**Product**
Height-adjustable shower stool without a backrest, for home use.

**Who needs it and why**
- People who cannot stand for long, including heavy users and users with weak hands.
- They sit to wash, push themselves up afterwards and carry the stool out of the tray.

**Volume**
- 100,000 a year.

**Size and mass**
- Seat at least 400 mm wide, handholds included, and 250 mm deep at its middle.
- Whole stool within 600 × 400 mm in plan, at every height.
- Middle of the seat no higher than 400 mm at the lowest setting.
- At least 150 mm of height adjustment, in steps of 30 mm or less.
- No more than 3 kg.

**Loads and duty**
- Rated load 1,500 N on the seat.
- 1.5 times that without lasting deformation.
- 20,000 sittings at the rated load.
- At the tallest setting, a foot may move no more than 2 mm either way through play.

**Use**
- Height is changed by hand, with a finger force of 20 N or less at each leg. Under load the setting must not slip, even when soapy.
- Two handholds, each with an opening of at least 100 × 25 mm.
- A place to park a hand shower, with a hose up to 15 mm thick.
- The buyer puts it together without tools.

**Environment**
- Warm water, soap and bathroom cleaner every day.
- No standing water on the seat, and none trapped in the legs.
- No rust stains on the tray.
- Must not slide on a wet tray.

**Must fit**
- The trade's spare rubber feet, which take a 28 mm round leg.

**Open**
- Construction, materials, processes and suppliers.

---

**What the loads come to**

The proof load is 1.5 × 1,500 = 2,250 N. Three cases size the stool:

- Sitter in the middle: four feet share, 562 N each.
- Sitter over one end: two feet carry everything, 1,125 N each. This sizes the leg, its lock and its foot.
- Sitter shifting sideways: I take 100 N at the seat, 25 N per foot.

**What carries the seat**

| Question | Options | Choice and reason |
|---|---|---|
| Frame | Legs plugged into the seat; two parallel U-tubes; two crossed U-tubes | Crossed. A plug-in leg with 0.4 mm play in a 35 mm socket moves 0.4 × 490 / 35 = 5.6 mm at the floor. Parallel tubes can roll: 100 N at 497 mm is 50 N·m, or 4 kN at a tube's 12.5 mm radius. Crossed tubes stop each other |
| Crossing | Dent both tubes; crank one under the other | Crank. Dents would flatten the section where bending peaks |
| Seat | Injection-moulded with ribs; rotationally moulded; blow-moulded | Blow-moulded. Ribs leave wet pockets underneath. 100,000 seats in 6,000 hours is one every 3.6 minutes, and a rotational cycle takes about 20 |
| Height lock | Twist clamp; sprung pin | Pin. At a soapy friction of 0.15, a clamp needs 1,125 / 0.15 = 7.5 kN of grip |

**Two tubes under one sitter**

The feet stand 230 mm from the middle, and 233 mm at full height because the legs splay by 1°. The tubes cross at 81°, which puts the feet within 410 × 359 mm.

Each tube is 25 × 2.5 mm in 6061-T6. At the middle screw hole its section modulus is 600 mm³. A 200 mm pad puts the load on average 50 mm from the middle, so the proof moment is 562 × (233 − 50) = 103 N·m, or 172 MPa against a yield of 240. On a single point it is 562 × 233 = 131 N·m, or 218 MPa. A 2 mm wall has 516 mm³ there and reaches 254 MPa on the point, so it loses.

The lower tube dips 30 mm: one tube diameter plus two 2.5 mm saddle washers, back to back. Bends have a 55 mm radius, 2.2 diameters.

Two 6.5 mm holes in the dip's floor, 17 mm either side of the middle, let out water that could otherwise only seep past the middle screw. Each pierces one wall and leaves about 690 mm³, more than the screw hole's 600, and the moment there is no greater.

**Screws that a hand can tighten**

Five M6 wing screws pass up through the tubes into brass inserts in the seat, with 10 mm of thread engaged. Each insert's flange lies on the tube, so tightening pulls it against metal and not out of the plastic. The outer holes are slots of 6.5 × 9 mm, which give 1.5 mm each way for scatter in the seat's shrinkage.

At 2.5 N·m a screw pulls about 2.5 / (0.2 × 0.006) = 2.1 kN. Saddle washers spread this on the round tube at about 11 MPa.

**A leg that slides, locks and does not rattle**

The spare feet fix the outer leg at 28 mm. A 1.2 mm wall leaves a 25.6 mm bore over the 25 mm tube. Two plastic bearings take up the play and keep aluminium off aluminium: a collar lip of 25.4 mm at the leg's top and a plug head of 25.2 mm at the tube's end. Each leaves 0.4 mm.

Eight holes at 25 mm give 175 mm of travel. At full height 68 mm of tube stays inside the leg and the bearings span 72 mm, so the sole moves 0.4 × 261 / 72 − 0.2 = 1.2 mm each way.

An 8 mm brass pin crosses both walls. Its shear stress is 1,125 / 50 = 22 MPa, and its straight shank gives the load no slope to push it in. A V-spring holds it out. Its strip is 11.3 mm wide, because a 13 mm one would lie 0.65 mm nearer the middle of the tube's 20 mm bore and need a longer pin. Pressing it about 8 mm puts its dome under the leg's wall while it stays in the tube's hole.

**A seat that drains**

The top curves up by about 30 mm toward both short ends, so water on the raised panel runs to twelve drains with 8 mm throats. Water from the ends must get over the panel's 1.2 mm edge or run off the seat beside it. The walls are 3 mm. The sockets of the inserts and four cones are welded to the top skin and prop it. Channels underneath hold the tubes at their angle. The hand slots are about 110 × 30 mm at their narrowest. Two keyhole notches have mouths of about 18 mm for the hose.

**Pieces and processes**

| Piece | Material | Process | What it asks |
|---|---|---|---|
| Seat | HDPE | Extrusion blow moulding | Even wall, round edges, 1.5° draft |
| U-tubes | 6061-T6 | Bend in T4 temper on a mandrel, age, pierce, anodise | One bend radius, holes clear of the bends |
| Outer leg | 6063-T6 | Saw, drill, deburr, anodise | Stock tube, height holes in one row |
| Saddle washer | PA6-GF30 | Injection moulding | Straight pull |
| Wing heads | PA6-GF30 | Moulded over a bolt | Cored wings |
| Collar | PP | Injection moulding | Ramped pips that strip off the core |
| Guide plug | HDPE | Injection moulding | Gate on the shank's end, off the sliding head |
| Lock pin | Brass C260 | Cold heading, then staking | Ductile metal |
| V-spring | 301 strip | Stamping and folding | Inside radius of 4 thicknesses |
| Foot | EPDM | Moulded round a washer | Washer held on both faces |

**Bought parts**

- Flanged M6 × 12.7 heat-set inserts, pressed in after moulding.
- ISO 4017 M6 bolts in stainless steel: four of 45 mm, one of 75 mm. The long one is outside the standard's preferred lengths, so its supply must be confirmed.
- Stainless penny washers, 6.4 × 30 × 1.5 mm, for the feet.
- A rubber plug for the seat's 4 mm blow hole.

**Order of assembly**

Factory:
1. Heat-set the inserts and plug the blow hole.
2. Stake the pins to their springs, push them up the tubes until each pin snaps out, and snap in the guide plugs.
3. Fit a collar and a foot to each outer leg.

Buyer:
1. Lay the seat face down. Add the upper tube, two saddle washers and the lower tube.
2. Fit the long middle screw and the four short ones, each with a saddle washer.
3. Press each pin, slide a leg on, and use the same hole on all four.

**Check against the brief**

| Target | Verdict |
|---|---|
| Seat size | Met: about 502 × 283 mm, with some 380 mm clear between the hand slots |
| Plan size | Met: 505 × 359 mm at full height, over the blow hole's plug |
| Lowest seat | Met: 353 mm |
| Adjustment | Met: 175 mm in 25 mm steps |
| Mass | Met: about 2.6 kg |
| Rated load | Frame met in the middle on a flat floor, even on one point: 375 × 233 = 87 N·m, 146 MPa. Seat shell and corners to be tested |
| Proof load | Frame met in the middle on a flat floor: 172 MPa under a 200 mm pad and 218 MPa on a single point, where a 2 mm wall would save 0.18 kg but miss by 6%. The rim of the middle screw hole sees about twice these stresses and may yield locally. Missed if one diagonal pair carries it all: 343 MPa. Seat shell and corners to be tested |
| 20,000 sittings | To be tested; a 2 mm wall would last an estimated 24,000 if the feet slide freely, too thin a margin against a fall. The 2.5 mm wall lowers the stress by 14%, and the tubes must last several times 20,000 on test |
| Play at the foot | 1.2 mm each way as drawn; 2 mm comes at 0.64 mm of play per bearing, so tolerances and wear must be worked out to stay below that |
| Finger force | About 10 N calculated; to be tested |
| No slip of the setting | Met: the pin is in shear at 22 MPa and bears on the leg's wall at 1,125 / (8 × 1.2) = 117 MPa, where 6063-T6 yields at about 170 |
| Handholds | Met: 110 × 30 mm |
| Hand shower | Hose fits; how handles rest is to be tested |
| No tools | The wing screws need none; whether weak hands reach 2.5 N·m is to be tested |
| Drainage | Seat, legs and the lower tube's dip have open drains; whether the dip's 6.5 mm holes let the last water go is to be tested. So is the panel's edge, which needs gaps if it holds water back |
| Rust | No plain steel; bare brass on anodised tube to be tested |
| Soap and cleaner | Not shown: loaded HDPE can crack in soap, cold-headed brass in ammonia. The seat's grade and a stress relief for the pins must be set, then tested |
| Grip on a wet tray | To be tested |
| Spare feet | Met: 28 mm leg |

**Weak spots**

- The seat's ends overhang the feet by 48 mm. About 25.4 × 203 / 48 = 107 N on the very end tips the empty stool, so the seat must shrink to just over 400 mm, with its ends inside the feet and the four cones moved clear of the slots. How slots, notches and cones then fit between the tubes' channels has to be worked out. That leaves some 280 mm between the slots; whether a heavy sitter's hands still reach them, and a slanting push on one grip, have to be tested.
- On an uneven tray, one diagonal pair of feet, and so one tube, takes more than its share. All the rated load on one makes 750 × 183 = 137 N·m. That is 266 MPa with a 2 mm wall and 229 with the 2.5 mm one, only 5% under yield, and on a single point 750 × 233 = 175 N·m still makes some 290. The proof load makes 1,125 × 183 = 206 N·m, or 343 MPa, a clear miss. So the wall is not enough if one tube carries all: the share that a real tray puts on it must be worked out before release, and the tube made stronger if that passes 240 MPa. The load and endurance tests must include one foot packed up, and the tubes must not stay bent.
- At the top setting the pin sits just under the collar, so a thumb has less room. The finger test must cover this hole, and the collar's skirt be shortened if weak hands fail there.
- No stop keeps a leg from sliding off downward. That helps packing, but the user must feel for the last hole. A leg left beyond it can give way, so a stop must end the travel there; how the leg then goes on has to be worked out.
- The wings' hollows face up and can hold a little water, so they still need drain holes.
- The blown wall will vary round the sockets and channels. The first seats must be cut up and measured.

The model that follows has neither the shorter seat nor the leg stop yet. I hold its release for both, since each prevents a fall, and until one tube's share of the load on a real tray is worked out.

design.py (build123d, millimetres) builds the pieces and their assembly, and ends with product, the parts list, where each made piece names the folder of its shop programs. Its other words: bodies: what moves as one, the first standing still; joins: how the copies of a body hold; joints: a tree, each at 0 in the pose drawn; after: joints that move first; holds_by: the pair that keeps a setting, or hand, or load; lifted: off the floor for this move; flexible: thin and springy; stops: copies that meet at the end of a range; springs: their two ends; order: each copy with the way it comes from, and how far; show: about six seconds of the product at work; set: formed after fitting; comes_out: pulls right out; limbs: a latch, tab or flap that bends as part of its piece; carries: the load of its use; yearly: how many are made in a year; spec: the ratings, loads, sizes and flows of such a product.

FILE: design.py
"""Shower stool: a blow-moulded seat on two crossed U-tubes, with four telescoping legs."""
import math
import random
from functools import cache

from build123d import *


ON_FLOOR = (Align.CENTER, Align.CENTER, Align.MIN)
HANGING = (Align.CENTER, Align.CENTER, Align.MAX)
sin = lambda degrees: math.sin(math.radians(degrees))
cos = lambda degrees: math.cos(math.radians(degrees))
tan = lambda degrees: math.tan(math.radians(degrees))

# Seat (origin on the floor, under its middle)
SEAT_L, SEAT_W, SEAT_END_W, SEAT_CORNER = 506, 284, 252, 16
SEAT_TOP, TOP_R = 352, 950  # the top's lowest line, and its curve
SEAT_UNDER, UNDER_R = 312, 695
RIM_TOP_R, RIM_UNDER_R = 12.5, 7
DRAFT, DRAFT_H, DRAFT_PLANE = 1.5, 100, Plane.XY.offset(SEAT_UNDER - 10)  # outlines are drawn on this plane
WALL = 3
PANEL_L, PANEL_W, PANEL_END_W, PANEL_CORNER, PANEL_H, PANEL_EDGE = 346, 235, 215, 8, 1.2, 3.5
GRAIN_L, GRAIN_W, GRAIN_H, GRAIN_PITCH, GRAIN_LEAN = 9, 3.2, 0.3, (10.5, 5.5), 35
SLOT_X, SLOT_L, SLOT_W, SLOT_CORNER, SLOT_EDGE = 213, 108, 28, 12, 6
NOTCH_X, NOTCH_Y, NOTCH_D, NOTCH_MOUTH, NOTCH_JAW, NOTCH_EDGE = 221, 94, 25, 15, 10, 5
DRAIN_D, DRAIN_EDGE = 8, 3.5
DRAIN_TAPER, DRAIN_L = 2.5, 55  # the drains widen downward
DRAINS = sorted({(i * x, j * y) for x, y in [(45, 0), (0, 51), (44, 85), (83, 33)] for i in (1, -1) for j in (1, -1)})
PROP_X, PROP_Y, PROP_D, PROP_TAPER, PROP_EDGE, PROP_WELD = 135, 40, 16, 10, 2, 4.5  # four cones carry the top skin between drains and slots
RELIEF_Z, RELIEF_D, RELIEF_EDGE = 317, 28, 4  # in line with the screws
CHANNEL_PLAY, CHANNEL_FLARE, CHANNEL_EDGE = 0.1, 5, 5  # the tubes' beds
SOCKET_D, SOCKET_RECESS_D = 8, 12.2  # the hole for a standard M6 heat-set insert, 0.7 under its knurls, and the seat of its flange
BLOW_D, BLOW_Z = 4, 366  # the blow needle's hole in one end
BUNG_D, BUNG_BEAD_D, BUNG_HEAD_D, BUNG_HEAD, BUNG_NECK, BUNG_L = 4.6, 5.8, 8, 1.5, 4, 7.5  # a stock plug keeps water out of the hollow

# Frame
TUBE_D, TUBE_Z, BEND_R = 25, 322, 55
TUBE_WALL = 2.5
DIAGONAL, STANCE, SPLAY = 40.5, 230, 1  # the feet stand STANCE from the middle
SADDLE_D, SADDLE_T, SADDLE_H, SADDLE_BORE = 18, 2.5, 5.5, 6.6
DIP = TUBE_D + 2 * SADDLE_T  # two saddle washers lie back to back between the tubes
DIP_FLAT, DIP_ANGLE = 50, 24  # the lower tube is cranked under the upper one instead of both being dented
DIP_DRAIN_D, DIP_DRAIN_X = 6.5, 17  # in the dip's floor, between the middle washer and the bends
SCREW_AT = 140
SCREW_D, SCREW_HOLE, SCREW_SLOT = 6, 6.5, 9  # M6; the outer holes are slots, which take up the scatter of the seat's shrinkage

# Leg (heights along its axis, from the sole, at the lowest setting)
LEG_D, LEG_TOP = 28, 259
LEG_WALL, LEG_BOTTOM = 1.2, 12
HOLE_D, HOLE_Z, HOLE_PITCH, HOLE_COUNT = 8.5, 62, 25, 8
TRAVEL = HOLE_PITCH * (HOLE_COUNT - 1)
LEG_HOLES = [HOLE_Z - LEG_BOTTOM + k * HOLE_PITCH for k in range(HOLE_COUNT)]  # from the tube's lower end
GRIP, RUBBER_GRIP, LEAD_IN = 0.1, 1.2, 0.6  # interference and chamfer of what is pressed together
BORE_DRAFT = 0.6
COLLAR_D, COLLAR_H, COLLAR_LIP, COLLAR_BORE, COLLAR_EDGE = 33, 19, 2, 25.4, 1.2
CATCH_HOLE, CATCH_D, CATCH_H = 5, 4, 0.6  # the collar's pips and the plug's barbs snap into cross holes
PIP_DROP, BARB_Z = 10, 21  # from the tubes' ends
PLUG_D, PLUG_HEAD, PLUG_SHANK, PLUG_BORE, PLUG_GAP = 25.2, 3, 25, 15.4, 1
BAND_W, BAND_H, PLUG_SLOPE = 4, 0.3, 0.1  # the band that centres the plug, and its shoulder's draft
FINGER_W, FINGER_L, SLIT_W = 7, 19, 1.5
TUBE_END = LEG_BOTTOM + PLUG_GAP + PLUG_HEAD
FOOT_D, FOOT_H, FOOT_RIM, FOOT_RIM_W, FOOT_TOP_D, FOOT_CONE_D = 56, 37, 6, 4, 35.5, 42.5
FOOT_MOAT, FOOT_EDGE, FOOT_MOUTH = 1, 1.2, 1.3
FOOT_CUP_D, FOOT_CUP_H, FOOT_DRAIN, TREADS, TREAD_R = 28, 3, 9, (18, 23), 1.2  # the sole's recess, drain and grooves
WASHER_D, WASHER_T, WASHER_HOLE = 30, 1.5, 6.4  # a stock M6 penny washer

# Height lock
PIN_D, PIN_TIP_D, PIN_TIP_L, PIN_PROUD, PIN_GUIDE = 8, 6.4, 3.8, 6, 8.4
TENON_D, TENON_HOLE, STAKE_D, STAKE_H = 4, 4.1, 5.6, 0.8
STRIP_T, STRIP_W, STRIP_R, STRIP_CORNER, SPRING_PAD, SPRING_LEAN = 0.8, 11.3, 3.2, 2, 14, 5
SPRING_FREE = 10  # degrees wider when free
PAD_X = math.sqrt((TUBE_D / 2 - TUBE_WALL) ** 2 - (STRIP_W / 2) ** 2)  # where the strip's edges meet the bore
FOLD_R = STRIP_R + STRIP_T / 2
FOLD_X = FOLD_R * cos(SPRING_LEAN)
FOLD_Z = SPRING_PAD / 2 + (PAD_X - STRIP_T / 2 - FOLD_X) / tan(SPRING_LEAN)
PIN_L = LEG_D / 2 + PIN_PROUD - PAD_X
PIN_SWING = 8  # degrees that its leaf bends until the pin lies under the leg's wall

# Wing screws
HUB_D, HUB_H, HUB_EDGE, HUB_BLEND = 17, 14, 1.5, 2
WING_SPAN, WING_T, WING_H, WING_DROP, WING_LOBE_R, WING_WALL, WING_CORE = 40, 7, 14, 5, 3, 2, 10.5
WING_SIDE = [(WING_SPAN / 2 + 1, 0), (WING_SPAN / 2 + 1, -WING_H), (HUB_D - 2, -WING_H), (HUB_D / 2 + 3, 2 - HUB_H)]
WING_TURNS = [-70, 10, 0, 0, 0]
STUD_L, STUD_SUNK, HEX_AF, HEX_H = 45, 7.5, 10, 4  # ISO 4017 M6
LONG_STUD_L = round(STUD_L + DIP)
INSERT_KNURL_D, INSERT_L, INSERT_FLANGE_D, INSERT_FLANGE = 8.7, 12.7, 12, 1.5

# A leg's own frame has x toward the middle of the stool. Legs 1 and 3 are on the lower tube.
LEG_FRAME = Pos(-STANCE, 0, FOOT_D / 2 * sin(SPLAY)) * Rot(0, SPLAY, 0)
TURNS = [DIAGONAL, 180 - DIAGONAL, 180 + DIAGONAL, -DIAGONAL]
LEGS = [Rot(0, 0, turn) * LEG_FRAME for turn in TURNS]
UPPER, LOWER = Rot(0, 0, -DIAGONAL), Rot(0, 0, DIAGONAL)
SCREWS = [Rot(0, 0, turn) * Pos(-SCREW_AT, 0, TUBE_Z) for turn in TURNS]  # on the tubes' centre lines
MIDDLE_SCREW = LOWER * Pos(0, 0, TUBE_Z - DIP)
WINGS = [Pos(place.position) * Pos(0, 0, -TUBE_D / 2 - SADDLE_T) * Rot(0, 0, turn) for place, turn in zip([*SCREWS, MIDDLE_SCREW], WING_TURNS)]
STUD_SEAT = Pos(0, 0, -STUD_SUNK) * Rot(180, 0, 0)
RELIEFS = [Pos(s * SCREW_AT * cos(DIAGONAL), -SCREW_AT * sin(DIAGONAL), RELIEF_Z) * Rot(90, 0, 0) for s in (1, -1)]
SADDLES = [*SCREWS, MIDDLE_SCREW, UPPER * Pos(0, 0, TUBE_Z), MIDDLE_SCREW * Rot(180, 0, 0)]
BLOW_HOLE = Pos(SEAT_L / 2 - 1, 0, BLOW_Z) * Rot(0, 90, 0)
SOCKETS = [place * Pos(0, 0, TUBE_D / 2) for place in [*SCREWS, Pos(0, 0, TUBE_Z)]]


def tube_corners(dip):
    """The corners of a U-tube's centre line, from end to end; its middle lies lower by dip."""
    end = (LEG_FRAME * Pos(0, 0, TUBE_END)).position
    half = [end, Vector(end.X + (TUBE_Z - end.Z) * tan(SPLAY), 0, TUBE_Z)]
    if dip:
        low = DIP_FLAT / 2 + BEND_R * tan(DIP_ANGLE / 2)
        half += [Vector(-low - dip / tan(DIP_ANGLE), 0, TUBE_Z), Vector(-low, 0, TUBE_Z - dip)]
    return half + [Vector(-p.X, 0, p.Z) for p in reversed(half)]


def barrel(length, width, end_width, corner):
    """An outline with straight ends and bowed sides."""
    with BuildSketch() as outline:
        with BuildLine():
            for s in (1, -1):
                ThreePointArc((-length / 2, s * end_width / 2), (0, s * width / 2), (length / 2, s * end_width / 2))
                Line((s * length / 2, -end_width / 2), (s * length / 2, end_width / 2))
        make_face()
        fillet(outline.vertices(), corner)
    return outline.sketch


def trough(height, radius, rise=0):
    """All that lies above one of the seat's curves, once that is raised by rise."""
    return Pos(0, 0, height + radius) * Rot(90, 0, 0) * Solid.make_cylinder(radius - rise, 2 * SEAT_W, Plane.XY.offset(-SEAT_W))


def channel(dip, inset):
    """The bed of one U-tube: round at the crown, flaring downward."""
    r = TUBE_D / 2 + CHANNEL_PLAY + inset
    start, *corners, end = [p - Vector(0, 0, CHANNEL_PLAY) for p in tube_corners(dip)]
    with BuildPart() as bed:
        with BuildLine() as path:
            FilletPolyline(start, *corners, end, radius=BEND_R)
        with BuildSketch(Plane(start, x_dir=(0, 1, 0), z_dir=corners[0] - start)):
            with BuildLine():
                x, y = r * cos(CHANNEL_FLARE), r * sin(CHANNEL_FLARE)
                ThreePointArc((-x, y), (0, r), (x, y))
                foot = x + (y + TUBE_D) * tan(CHANNEL_FLARE)
                Polyline((x, y), (foot, -TUBE_D), (-foot, -TUBE_D), (-x, y))
            make_face()
        sweep(path=path.wire())
    return bed.part


def top_at(x):
    """The height of the seat's top at x."""
    return SEAT_TOP + TOP_R - math.sqrt(TOP_R ** 2 - x ** 2)


def openings(inset):
    """Cutters for the hand slots and for the keyhole notches; both widen upward."""
    with BuildSketch(DRAFT_PLANE) as slots:
        with GridLocations(2 * SLOT_X, 0, 2, 1):
            RectangleRounded(SLOT_W + 2 * inset, SLOT_L + 2 * inset, SLOT_CORNER + inset)
    with BuildSketch() as keyhole:
        with Locations((NOTCH_X, NOTCH_Y)):
            Circle(NOTCH_D / 2 + inset)
            Rectangle(2 * NOTCH_D, NOTCH_MOUTH + 2 * inset, align=(Align.MIN, Align.CENTER))
        fillet(keyhole.vertices().group_by(Axis.X)[-2], NOTCH_JAW - inset)
    with BuildSketch(DRAFT_PLANE) as notches:
        with PolarLocations(0, 2):
            add(keyhole.sketch)
    return [extrude(outline.sketch, amount=DRAFT_H, dir=(0, 0, 1), taper=-DRAFT) for outline in (slots, notches)]


def socket_pins(inset):
    """What forms the inserts' blind sockets. Each is welded to the top skin, which it props on the tube."""
    pins = []
    for place in SOCKETS:
        depth = top_at(place.position.X) + PANEL_H - PROP_WELD - place.position.Z + inset
        bore, recess = SOCKET_D / 2 + inset, SOCKET_RECESS_D / 2 + 2 * inset
        shoulder = [(recess, INSERT_FLANGE - 1.8 * inset), (bore, INSERT_FLANGE + 1.2 * inset)]  # inside, the skin drapes over it as a cone
        with BuildPart() as pin:
            with BuildSketch(Plane.XZ) as section:
                Polygon((0, -TUBE_D / 2), (recess, -TUBE_D / 2), *shoulder, (bore, depth), (0, depth), align=None)
                fillet(section.vertices().sort_by_distance((bore, depth))[0], LEAD_IN)
            revolve(axis=Axis.Z)
        pins.append(place * pin.part)
    return pins


def props(inset):
    """What forms the cones that rise from the underside and weld to the top skin."""
    tip = PROP_D / 2 - (WALL + PROP_WELD) * tan(PROP_TAPER) + inset
    with BuildPart() as cones:
        with Locations((0, 0, top_at(PROP_X) + PANEL_H + WALL)), GridLocations(2 * PROP_X, 2 * PROP_Y, 2, 2):
            Cone(tip + DRAIN_L * tan(PROP_TAPER), tip, DRAIN_L, align=HANGING)
        add(trough(SEAT_TOP, TOP_R, PANEL_H - PROP_WELD + inset), mode=Mode.SUBTRACT)
        fillet(cones.edges(Select.NEW), PROP_EDGE + inset)
    return cones.part


def panel(inset):
    """The raised field in the middle of the seat."""
    with BuildPart() as field:
        with BuildSketch(DRAFT_PLANE):
            add(barrel(PANEL_L - inset / 2, PANEL_W - inset / 2, PANEL_END_W - inset / 2, PANEL_CORNER))
        extrude(amount=DRAFT_H)
        add(trough(SEAT_TOP, TOP_R, -inset - WALL), mode=Mode.INTERSECT)
        add(trough(SEAT_TOP, TOP_R, PANEL_H - inset), mode=Mode.SUBTRACT)
        fillet(field.faces().sort_by(SortBy.AREA)[-2:].sort_by(Axis.Z)[-1].edges(), PANEL_EDGE)
    return field.part


@cache
def seat_skin(inset=0):
    """The seat as a solid; with the wall as inset, the air inside it."""
    tight = lambda radius: radius - inset + inset * (6.5 - radius) / 8  # tight corners are rounded more fully inside
    slots, notches = openings(inset)
    raised, sockets, cones = panel(inset), socket_pins(inset), props(inset)
    beds = [UPPER * channel(0, inset), LOWER * channel(DIP, inset)]
    with BuildPart() as seat:
        with BuildSketch(DRAFT_PLANE):
            add(barrel(SEAT_L, SEAT_W, SEAT_END_W, SEAT_CORNER))
            offset(amount=-inset)
        extrude(amount=DRAFT_H, taper=DRAFT)
        add(trough(SEAT_UNDER, UNDER_R, inset), mode=Mode.INTERSECT)
        add(trough(SEAT_TOP, TOP_R, -inset), mode=Mode.SUBTRACT)
        for side, radius in ((1, RIM_TOP_R), (0, RIM_UNDER_R)):
            fillet(seat.faces().sort_by(SortBy.AREA)[-2:].sort_by(Axis.Z)[side].edges(), radius - inset)
        for cutter, radius in ((slots, SLOT_EDGE), (notches, NOTCH_EDGE)):
            add(cutter, mode=Mode.SUBTRACT)
            fillet(seat.edges(Select.NEW), tight(radius))
        add(raised)
        with Locations(BLOW_HOLE * Pos(0, 0, inset)):
            Cylinder(BLOW_D / 2 + WALL - inset, 3 * WALL + inset, align=HANGING)
        if inset:
            fillet(seat.edges(Select.NEW), 2)
        with Locations(*[(x, y, top_at(x) + PANEL_H + WALL) for x, y in DRAINS]):
            neck = DRAIN_D / 2 - (WALL + DRAIN_EDGE) * tan(DRAIN_TAPER) + inset
            Cone(neck + DRAIN_L * tan(DRAIN_TAPER), neck, DRAIN_L, align=HANGING, mode=Mode.SUBTRACT)
        fillet(seat.edges(Select.NEW), tight(DRAIN_EDGE))
        add(cones, mode=Mode.SUBTRACT)
        mouths = seat.edges(Select.NEW).filter_by_position(Axis.Z, SEAT_UNDER, SEAT_TOP)
        welds = seat.edges(Select.NEW) - mouths
        fillet(mouths, tight(CHANNEL_EDGE))
        if inset:
            fillet(welds, inset / 2)
        add(beds, mode=Mode.SUBTRACT)
        fillet(seat.edges(Select.NEW), tight(CHANNEL_EDGE))
        with Locations(*RELIEFS):
            Cylinder(RELIEF_D / 2 + inset, SEAT_W / 2, align=ON_FLOOR, mode=Mode.SUBTRACT)
        fillet(seat.edges(Select.NEW), tight(RELIEF_EDGE))
        add(sockets, mode=Mode.SUBTRACT)
        if inset:
            welds = seat.edges(Select.NEW).filter_by_position(Axis.Z, TUBE_Z + TUBE_D, TUBE_Z + DRAFT_H)
            fillet(welds, inset / 4)
    return seat.part


def grain():
    """Low ripples in staggered rows, which keep the wet panel from being slippery."""
    with BuildPart() as ripple:
        with BuildSketch():
            Polygon((GRAIN_L / 2, 0), (0, GRAIN_W / 2), (-GRAIN_L / 2, 0), (0, -GRAIN_W / 2), align=None)
        loft([*ripple.pending_faces, Vertex(0, 0, GRAIN_H + 0.1)], ruled=True)
    scatter, places = random.Random(1), []
    for row in range(-20, 21):
        for column in range(-16, 17):
            x, y = GRAIN_PITCH[0] * (column + (-1) ** row / 4) + scatter.uniform(-0.6, 0.6), GRAIN_PITCH[1] * row + scatter.uniform(-0.6, 0.6)
            side = PANEL_W / 2 - (PANEL_W - PANEL_END_W) / 2 * (2 * x / PANEL_L) ** 2
            if abs(x) < PANEL_L / 2 - GRAIN_L and abs(y) < side - 2 * GRAIN_W and min(math.dist((x, y), hole) for hole in DRAINS) > DRAIN_D + GRAIN_L / 2:
                tilt = math.degrees(math.asin(x / TOP_R))
                places.append(Pos(x, y, top_at(x) + PANEL_H - 0.1) * Rot(0, -tilt, scatter.uniform(-GRAIN_LEAN, GRAIN_LEAN)))
    return [place * ripple.part for place in places]


def make_seat():
    outside, air, ripples = seat_skin(0), seat_skin(WALL), grain()
    with BuildPart() as seat:
        add(outside, clean=False)
        add(air, clean=False, mode=Mode.SUBTRACT)
        add(ripples, clean=False)
    return seat.part


def make_bung():
    """Its head lies on the seat at z = 0, and its bead springs out behind the wall."""
    neck, bead = BUNG_D / 2, BUNG_BEAD_D / 2
    with BuildPart() as bung:
        with BuildSketch(Plane.XZ) as section:
            Polygon((0, -BUNG_L), (BLOW_D / 2 - LEAD_IN, -BUNG_L), (bead, neck - bead - BUNG_NECK), (neck, -BUNG_NECK), (neck, 0),
                    (BUNG_HEAD_D / 2, 0), (BUNG_HEAD_D / 2, BUNG_HEAD), (0, BUNG_HEAD), align=None)
            fillet(section.vertices().group_by(Axis.Y)[-1].sort_by(Axis.X)[-1], LEAD_IN)
        revolve(axis=Axis.Z)
    return bung.part


def u_tube(dip):
    corners = tube_corners(dip)
    with BuildPart() as tube:
        with BuildLine() as path:
            FilletPolyline(*corners, radius=BEND_R)
        with BuildSketch(Plane(corners[0], x_dir=(0, 1, 0), z_dir=corners[1] - corners[0])):
            Circle(TUBE_D / 2)
            Circle(TUBE_D / 2 - TUBE_WALL, mode=Mode.SUBTRACT)
        sweep(path=path.wire())
        with BuildSketch(Plane.XY.offset(TUBE_Z)):
            Circle(SCREW_HOLE / 2)
            with GridLocations(2 * SCREW_AT, 0, 2, 1):
                SlotOverall(SCREW_SLOT, SCREW_HOLE)
        extrude(amount=dip + TUBE_D, both=True, mode=Mode.SUBTRACT)
        if dip:
            with Locations(*[(s * DIP_DRAIN_X, 0, TUBE_Z - dip) for s in (1, -1)]):
                Cylinder(DIP_DRAIN_D / 2, TUBE_D, align=HANGING, mode=Mode.SUBTRACT)
        for end in (LEG_FRAME, Rot(0, 0, 180) * LEG_FRAME):
            with Locations(end * Pos(0, 0, HOLE_Z) * Rot(0, 90, 0)):
                Cylinder(PIN_GUIDE / 2, TUBE_D, align=ON_FLOOR, mode=Mode.SUBTRACT)
            with Locations(end * Pos(0, 0, TUBE_END + BARB_Z) * Rot(90, 0, 0)):
                Cylinder(CATCH_HOLE / 2, 2 * TUBE_D, mode=Mode.SUBTRACT)
    return tube.part


def make_upper_tube():
    return u_tube(0)


def make_lower_tube():
    return u_tube(DIP)


def make_outer_leg():
    with BuildPart() as leg:
        with BuildSketch():
            Circle(LEG_D / 2)
            Circle(LEG_D / 2 - LEG_WALL, mode=Mode.SUBTRACT)
        extrude(amount=LEG_TOP - LEG_BOTTOM)
        with BuildSketch(Plane.YZ):
            with Locations(*[(0, z) for z in LEG_HOLES]):
                Circle(HOLE_D / 2)
        extrude(amount=LEG_D, mode=Mode.SUBTRACT)
        with Locations((0, 0, LEG_TOP - LEG_BOTTOM - PIP_DROP)):
            Cylinder(CATCH_HOLE / 2, 2 * LEG_D, rotation=(90, 0, 0), mode=Mode.SUBTRACT)
    return leg.part


def make_collar():
    """Its lip rests on the leg's end at z = 0 and guides the inner tube; two pips keep it on."""
    r, grip, skirt, lip = COLLAR_D / 2, (LEG_D - GRIP) / 2, COLLAR_H - COLLAR_LIP, COLLAR_BORE / 2
    with BuildPart() as collar:
        with BuildSketch(Plane.XZ) as section:
            Polygon((grip, 0), (grip + skirt * tan(BORE_DRAFT), -skirt), (r, -skirt), (r - COLLAR_H * tan(1), COLLAR_LIP),
                    (lip, COLLAR_LIP), (lip + COLLAR_LIP * tan(DRAFT), 0), align=None)
            fillet(section.vertices().sort_by(Axis.X)[-2:], COLLAR_EDGE)
        revolve(axis=Axis.Z)
        with Locations(*[Pos(0, s * (LEG_D / 2 + CATCH_H), -PIP_DROP) * Rot(s * 90, 0, 0) for s in (1, -1)]):
            Cone(CATCH_D / 2 + CATCH_H, CATCH_D / 2 - CATCH_H, 2 * CATCH_H, align=ON_FLOOR)
    return collar.part


def plug_bore():
    length = PLUG_HEAD + PLUG_SHANK
    return Pos(0, 0, -PLUG_HEAD) * Solid.make_cone(PLUG_BORE / 2 + length * tan(BORE_DRAFT), PLUG_BORE / 2, length)

def make_guide_plug():
    """Its head lies against the tube's end at z = 0, two barbed fingers keep it in, and water runs out through its bore."""
    band, barb = (TUBE_D + GRIP) / 2 - TUBE_WALL, TUBE_D / 2 - TUBE_WALL + CATCH_H
    shank = band - BAND_H
    with BuildPart() as plug:
        with BuildSketch(Plane.XZ):
            with Locations((0, BARB_Z)):
                Polygon((0, -CATCH_D), (barb, -CATCH_D), (barb, 0), (shank, CATCH_D / 2 - BAND_H), (0, CATCH_D), align=None)
        revolve(axis=Axis.Z)
        with Locations((0, 0, BARB_Z)):
            Cylinder(CATCH_D / 2, TUBE_D, rotation=(90, 0, 0), mode=Mode.INTERSECT)
        with BuildSketch(Plane.XZ) as section:
            Polygon((0, -PLUG_HEAD), (PLUG_D / 2, -PLUG_HEAD), (PLUG_D / 2, -PLUG_SLOPE), (band, 0), (band, BAND_W),
                    (shank, BAND_W + 1), (shank, PLUG_SHANK), (0, PLUG_SHANK), align=None)
            chamfer([section.vertices().group_by(Axis.Y)[end].sort_by(Axis.X)[-1] for end in (0, -1)], LEAD_IN)
        revolve(axis=Axis.Z)
        add(plug_bore(), mode=Mode.SUBTRACT)
        with BuildSketch(Plane.XZ):
            with Locations(*[(s * (FINGER_W + SLIT_W) / 2, PLUG_SHANK) for s in (1, -1)]):
                SlotOverall(2 * FINGER_L, SLIT_W, rotation=90)
        extrude(amount=TUBE_D / 2, both=True, mode=Mode.SUBTRACT)
    return plug.part


def make_foot_washer():
    with BuildPart() as washer:
        with BuildSketch():
            Circle(WASHER_D / 2)
            Circle(WASHER_HOLE / 2, mode=Mode.SUBTRACT)
        extrude(amount=WASHER_T)
    return washer.part

def make_foot():
    """The socket takes a standard 28 mm leg tube, which stands on the washer at z = 0; cross grooves let its water out along the floor."""
    r, socket, bed = FOOT_D / 2, (LEG_D - RUBBER_GRIP) / 2, LEG_BOTTOM - WASHER_T
    sole = Pos(0, 0, -LEG_BOTTOM)
    with BuildPart() as foot:
        with BuildSketch(Plane(sole * Plane.XZ.location)) as section:
            outside = [(r, 0), (r, FOOT_RIM), (r - FOOT_RIM_W, FOOT_RIM), (FOOT_CONE_D / 2, FOOT_RIM - FOOT_MOAT), (FOOT_TOP_D / 2, FOOT_H)]
            inside = [(socket, FOOT_H), (socket, LEG_BOTTOM), (WASHER_D / 2, LEG_BOTTOM), (WASHER_D / 2, bed), (FOOT_DRAIN / 2, bed), (FOOT_DRAIN / 2 + bed * tan(DRAFT), FOOT_CUP_H), (FOOT_CUP_D / 2, 0)]
            Polygon(*outside, *inside, align=None)
            fillet([section.vertices().sort_by_distance(corner)[0] for corner in outside], FOOT_EDGE)
            chamfer(section.vertices().sort_by_distance(inside[0])[0], FOOT_MOUTH)
            with Locations(*[(ring, 0) for ring in TREADS]):
                Circle(TREAD_R, mode=Mode.SUBTRACT)
        revolve(axis=Axis.Z)
        with Locations(sole), PolarLocations(0, 4, start_angle=45):
            Cylinder(TREAD_R - 0.2, FOOT_D, rotation=(0, 90, 0), align=ON_FLOOR, mode=Mode.SUBTRACT)
    return foot.part


def lock_pin(tail):
    """The pin stands on its spring at z = 0; tail is the outline of what lies below."""
    tip, step = PIN_TIP_D / 2, PIN_L - PIN_TIP_L
    with BuildPart() as pin:
        with BuildSketch(Plane.XZ):
            with BuildLine():
                Polyline(*tail, (TENON_D / 2, 0), (PIN_D / 2, 0), (PIN_D / 2, step - (PIN_D / 2 - tip)), (tip, step), (tip, PIN_L - tip))
                RadiusArc((tip, PIN_L - tip), (0, PIN_L), -tip)
                Line((0, PIN_L), tail[0])
            make_face()
        revolve(axis=Axis.Z)
    return pin.part


def make_lock_pin():
    end = -STRIP_T - STAKE_H
    return lock_pin([(0, end), (STAKE_D / 2, end), (STAKE_D / 2, -STRIP_T), (TENON_D / 2, -STRIP_T)])


def make_spring():
    """A V of strip as it sits in the tube: the pin's hole is at z = 0, and the fold points up."""
    pad, knee = PAD_X - STRIP_T / 2, SPRING_PAD / 2
    with BuildPart() as spring:
        with BuildSketch(Plane.XZ):
            with BuildLine():
                leaves = [FilletPolyline((s * pad, -SPRING_PAD / 2), (s * pad, knee), (s * FOLD_X, FOLD_Z), radius=FOLD_R) for s in (1, -1)]
                TangentArc((FOLD_X, FOLD_Z), (-FOLD_X, FOLD_Z), tangent=(-sin(SPRING_LEAN), cos(SPRING_LEAN)))
            trace(line_width=STRIP_T)
        extrude(amount=STRIP_W / 2, both=True)
        fillet(spring.edges().filter_by(Axis.X).group_by(Axis.Z)[0], STRIP_CORNER)
        with BuildSketch(Plane.YZ):
            Circle(TENON_HOLE / 2)
        extrude(amount=TUBE_D / 2, mode=Mode.SUBTRACT)
    return spring.part


def make_insert():
    """Flanged heat-set insert, M6. Its flange bears on the tube at z = 0, so that the screw cannot jack it out."""
    with BuildPart() as insert:
        Cylinder(INSERT_FLANGE_D / 2, INSERT_FLANGE, align=ON_FLOOR)
        Cylinder(SOCKET_D / 2, INSERT_L, align=ON_FLOOR)  # its core; two opposed knurls of INSERT_KNURL_D melt into the socket
        chamfer(insert.edges().sort_by(Axis.Z)[-1], LEAD_IN / 2)
        Hole(SCREW_D / 2)
    return insert.part


def make_saddle_washer():
    """Its hollow bears on a tube whose centre line runs along x through the origin."""
    with BuildPart() as saddle:
        with BuildSketch(Plane.XY.offset(-TUBE_D / 2 - SADDLE_T)):
            Circle(SADDLE_D / 2)
        extrude(amount=SADDLE_H, taper=1)
        Cylinder(TUBE_D / 2, 2 * SADDLE_D, rotation=(0, 90, 0), mode=Mode.SUBTRACT)
        Hole(SADDLE_BORE / 2)
    return saddle.part


def stud(length):
    """ISO 4017 hexagon bolt, M6."""
    with BuildPart() as bolt:
        with BuildSketch():
            RegularPolygon(HEX_AF / 2, 6, major_radius=False)
        extrude(amount=HEX_H)
        Cylinder(SCREW_D / 2, length, align=HANGING)
        chamfer(bolt.edges().sort_by(Axis.Z)[0], LEAD_IN)
    return bolt.part


def make_short_stud():
    return stud(STUD_L)


def make_long_stud():
    return stud(LONG_STUD_L)


def wing_slope():
    """All that lies below the wing head's bearing face and the sloping backs of its wings."""
    with BuildPart() as below:
        with BuildSketch(Plane.XZ):
            back = [(HUB_D / 2 + 1, 0), (WING_SPAN / 2, -WING_DROP), (2 * WING_SPAN, -WING_DROP), (2 * WING_SPAN, -2 * WING_SPAN)]
            Polygon(*[(s * x, z) for s in (-1, 1) for x, z in back[::-s]], align=None)
        extrude(amount=WING_SPAN, both=True)
    return below.part


def make_wing_head():
    """It bears at z = 0 and hangs below; the wings are cored from the bearing side."""
    slope, bolt = wing_slope(), STUD_SEAT * make_short_stud()
    with BuildPart() as head:
        with BuildSketch():
            SlotOverall(WING_SPAN, WING_T)
        extrude(amount=-WING_H, taper=1)
        with BuildSketch(Plane.XZ) as lobes:
            Polygon(*[(s * x, z) for s in (1, -1) for x, z in WING_SIDE[::s]], align=None)
            fillet(lobes.vertices().group_by(Axis.Y)[0], WING_LOBE_R)
        extrude(amount=WING_T, both=True, mode=Mode.INTERSECT)
        with Locations((0, 0, -HUB_H)):
            Cone(HUB_D / 2 - HUB_H * tan(1), HUB_D / 2, HUB_H, align=ON_FLOOR)
        fillet(head.edges(Select.NEW).filter_by(lambda e: e.bounding_box().size.Z > HUB_H / 2), HUB_BLEND)
        fillet(head.edges().filter_by(GeomType.CIRCLE).filter_by(lambda e: abs(e.center().Z + HUB_H) < 0.01), HUB_EDGE)
        with BuildSketch():
            with GridLocations((WING_SPAN + HUB_D) / 2 - WING_WALL, 0, 2, 1):
                SlotOverall((WING_SPAN - HUB_D) / 2 - WING_WALL, WING_T - 2 * WING_WALL)
        extrude(amount=-WING_CORE, taper=1, mode=Mode.SUBTRACT)
        add(slope, mode=Mode.INTERSECT)
        add(bolt, mode=Mode.SUBTRACT)
    return head.part


if __name__ == "__main__":
    seat, upper_tube, lower_tube = make_seat(), make_upper_tube(), make_lower_tube()
    leg, collar, plug, foot, washer = make_outer_leg(), make_collar(), make_guide_plug(), make_foot(), make_foot_washer()
    pin, spring, insert, bung, saddle_washer = make_lock_pin(), make_spring(), make_insert(), make_bung(), make_saddle_washer()
    wing, short_stud, long_stud = make_wing_head(), make_short_stud(), make_long_stud()
    assembly = Compound(children=[
        Location() * seat,  # Seat-1
        BLOW_HOLE * bung,  # Bung-1
        *[place * insert for place in SOCKETS],  # Insert
        UPPER * upper_tube,  # Upper tube-1
        LOWER * lower_tube,  # Lower tube-1
        *[place * saddle_washer for place in SADDLES],  # Saddle washer
        *[place * wing for place in WINGS[:4]],  # Wing head
        WINGS[4] * wing,  # Middle wing head-1
        *[place * STUD_SEAT * short_stud for place in WINGS[:4]],  # Short stud
        WINGS[4] * STUD_SEAT * long_stud,  # Long stud-1
        *[place * Pos(0, 0, HOLE_Z) * spring for place in LEGS],  # Spring
        *[place * Pos(PAD_X, 0, HOLE_Z) * Rot(0, 90, 0) * pin for place in LEGS],  # Lock pin
        *[place * Pos(0, 0, TUBE_END) * plug for place in LEGS],  # Guide plug
        *[place * Pos(0, 0, LEG_BOTTOM) * leg for place in LEGS],  # Outer leg
        *[place * Pos(0, 0, LEG_TOP) * collar for place in LEGS],  # Collar
        *[place * Pos(0, 0, LEG_BOTTOM) * foot for place in LEGS],  # Foot
        *[place * Pos(0, 0, LEG_BOTTOM - WASHER_T) * washer for place in LEGS],  # Foot washer
    ])


def at(n, x=0, y=0, z=0):
    """A point of leg n."""
    return list((LEGS[n - 1] * Pos(x, y, z)).position)


def way(n, x=0, y=0, z=0):
    """A direction or move along leg n's own axes."""
    return list(Vector(at(n, x, y, z)) - Vector(at(n)))


FOUR, FIVE = range(1, 5), range(1, 6)
TUBE_OF = {n: "Lower tube-1" if n % 2 else "Upper tube-1" for n in FOUR}
STUD_OF = {n: f"Short stud-{n}" if n < 5 else "Long stud-1" for n in FIVE}
HEAD_OF = {n: f"Wing head-{n}" if n < 5 else "Middle wing head-1" for n in FIVE}
DOWN = [0, 0, -1]
GREY = "#9c9c9e plastic"

product = {
    "name": "Shower stool",
    "yearly": 100000,
    "pieces": {
        "Seat": {"folder": "seat", "material": "HDPE", "finish": "#f1f2ec plastic"},
        "Bung": {"bought": f"rubber blanking plug for a {BLOW_D} mm hole, wall to {BUNG_NECK} mm", "material": "rubber EPDM", "finish": "#f1f2ec rubber"},
        "Insert": {"bought": f"flanged heat-set insert M{SCREW_D} x {INSERT_L}, knurls {INSERT_KNURL_D}, for hole {SOCKET_D}", "material": "brass C360", "finish": "brass",
                   "threads": [{"male": False, "d": SCREW_D, "pitch": 1, "from": [0, 0, 0], "to": [0, 0, INSERT_L]}]},
        "Upper tube": {"folder": "upper_tube", "material": "aluminium 6061-T6", "finish": "aluminium"},
        "Lower tube": {"folder": "lower_tube", "material": "aluminium 6061-T6", "finish": "aluminium"},
        "Saddle washer": {"folder": "saddle_washer", "material": "PA6-GF30", "finish": GREY},
        "Wing head": {"folder": "wing_head", "material": "PA6-GF30", "finish": GREY},
        "Middle wing head": {"folder": "middle_wing_head", "material": "PA6-GF30", "finish": GREY},
        "Short stud": {"bought": f"ISO4017 M6x{STUD_L}", "material": "stainless steel 304", "finish": "stainless steel"},
        "Long stud": {"bought": f"ISO4017 M6x{LONG_STUD_L}", "material": "stainless steel 304", "finish": "stainless steel"},
        "Spring": {"folder": "spring", "material": "stainless spring steel 301", "finish": "stainless spring steel 301", "flexible": True},
        "Lock pin": {"folder": "lock_pin", "material": "brass C260", "finish": "brass", "set": True},
        "Guide plug": {"folder": "guide_plug", "material": "HDPE", "finish": "white plastic"},
        "Outer leg": {"folder": "outer_leg", "material": "aluminium 6063-T6", "finish": "aluminium"},
        "Collar": {"folder": "collar", "material": "PP", "finish": GREY},
        "Foot": {"folder": "foot", "material": "rubber EPDM", "finish": "#a2a2a4 rubber"},
        "Foot washer": {"bought": f"penny washer {WASHER_HOLE} x {WASHER_D} x {WASHER_T}, A2", "material": "stainless steel 304", "finish": "stainless steel"},
    },
    "bodies": {
        "frame": ["Seat-1", "Upper tube-1", "Lower tube-1"],
        **{f"leg {n}": [f"Outer leg-{n}", f"Collar-{n}", f"Foot-{n}", f"Foot washer-{n}"] for n in FOUR},
    },
    "joins": [
        ["Bung-1", "Seat-1", "press"],
        *[[f"Insert-{n}", "Seat-1", "press"] for n in FIVE],  # pressed in hot, up to its flange
        *[[HEAD_OF[n], STUD_OF[n], "overmould"] for n in FIVE],
        *[[f"Lock pin-{n}", f"Spring-{n}", "stake"] for n in FOUR],
        *[[f"Lock pin-{n}", TUBE_OF[n], "snap"] for n in FOUR],  # pushed up the bore, it snaps out into the tube's hole, and can still be pressed in
        *[[f"Guide plug-{n}", TUBE_OF[n], "snap"] for n in FOUR],
        *[[f"Collar-{n}", f"Outer leg-{n}", "snap"] for n in FOUR],
        *[[f"Foot-{n}", f"Outer leg-{n}", "press"] for n in FOUR],
        *[[f"Foot-{n}", f"Foot washer-{n}", "overmould"] for n in FOUR],
    ],
    "limbs": [{"name": f"press {n}", "of": f"Spring-{n}", "box": [[0, -STRIP_W, -SPRING_PAD], [TUBE_D / 2, STRIP_W, FOLD_Z]],
               "at": at(n, x=PAD_X, z=HOLE_Z + FOLD_Z), "axis": way(n, y=1), "range": [0, PIN_SWING], "with": [f"Lock pin-{n}"]} for n in FOUR],  # both leaves and the fold bend
    "joints": [{"name": f"extend {n}", "type": "slide", "on": "frame", "moves": f"leg {n}", "at": at(n, z=LEG_TOP), "axis": way(n, z=-1),
                "range": [-PLUG_GAP, TRAVEL], "after": {f"press {n}": PIN_SWING}, "holds_by": [f"Lock pin-{n}", f"Outer leg-{n}"],
                "comes_out": True, "lifted": True} for n in FOUR],  # it locks only at its holes
    "springs": [{"copy": f"Spring-{n}", "from": ["frame", at(n, x=-PAD_X, z=HOLE_Z)], "to": ["frame", at(n, x=PAD_X, z=HOLE_Z)]} for n in FOUR],
    "stops": [{"joint": f"extend {n}", "at": -PLUG_GAP, "between": [f"Foot washer-{n}", f"Guide plug-{n}"]} for n in FOUR],
    "order": [
        {"put": ["Seat-1"]},
        {"put": ["Bung-1"], "from": [1, 0, 0], "travel": 15},
        {"put": [f"Insert-{n}" for n in FIVE], "from": DOWN, "travel": 50},
        *[step for n in FOUR for step in (
            {"group": f"button {n}", "steps": [{"put": [f"Spring-{n}"]}, {"put": [f"Lock pin-{n}"], "from": way(n, x=1), "travel": 10}]},
            {"group": f"leg {n}", "steps": [
                {"put": [f"Outer leg-{n}"]},
                {"put": [f"Collar-{n}"], "from": way(n, z=1), "travel": 30},
                {"group": f"foot {n}", "steps": [{"put": [f"Foot washer-{n}"]}, {"put": [f"Foot-{n}"], "from": way(n, z=-1), "travel": 40}]},  # moulded round the washer
                {"put": [f"@foot {n}"], "from": way(n, z=-1), "travel": 40}]})],
        *[{"group": name, "steps": [
            {"put": [f"{name}-1"]},
            *[{"put": [f"@button {n}"], "from": way(n, z=-1), "travel": 110} for n in legs],  # squeezed until its pin finds the hole
            *[{"put": [f"Guide plug-{n}"], "from": way(n, z=-1), "travel": 35} for n in legs]]} for name, legs in (("Upper tube", (2, 4)), ("Lower tube", (1, 3)))],
        *[{"put": [copy], "from": DOWN, "travel": 80} for copy in ("@Upper tube", "Saddle washer-6", "Saddle washer-7", "@Lower tube")],
        {"put": [f"Saddle washer-{n}" for n in FIVE], "from": DOWN, "travel": 40},
        *[step for n in (5, *FOUR) for step in (
            {"group": f"wing screw {n}", "steps": [{"put": [STUD_OF[n]]}, {"put": [HEAD_OF[n]], "from": DOWN, "travel": 20}]},  # moulded over the stud
            {"put": [f"@wing screw {n}"], "from": DOWN, "travel": 80})],
        *[{"put": [f"@leg {n}"], "from": way(n, z=-1), "travel": LEG_TOP} for n in FOUR],  # while a thumb holds the pin in
    ],
    "show": [
        {"move": {f"press {n}": PIN_SWING for n in FOUR}, "seconds": 0.7},
        {"move": {f"extend {n}": TRAVEL for n in FOUR}, "seconds": 1.8},
        {"move": {f"press {n}": 0 for n in FOUR}, "seconds": 0.5},
        {"move": {f"press {n}": PIN_SWING for n in FOUR}, "seconds": 0.7},
        {"move": {f"extend {n}": 0 for n in FOUR}, "seconds": 1.8},
        {"move": {f"press {n}": 0 for n in FOUR}, "seconds": 0.5},
    ],
    "carries": [{"on": ["Seat-1"], "newtons": 1500}],
    "spec": {"size": [500, None, 380], "grams": 2600,
             "flows": [{"of": "water", "bar": 0, "in": [*DRAINS[0], top_at(DRAINS[0][0]) - 1], "out": [*DRAINS[0], SEAT_UNDER + 7], "bore": DRAIN_D - 1}]},
}
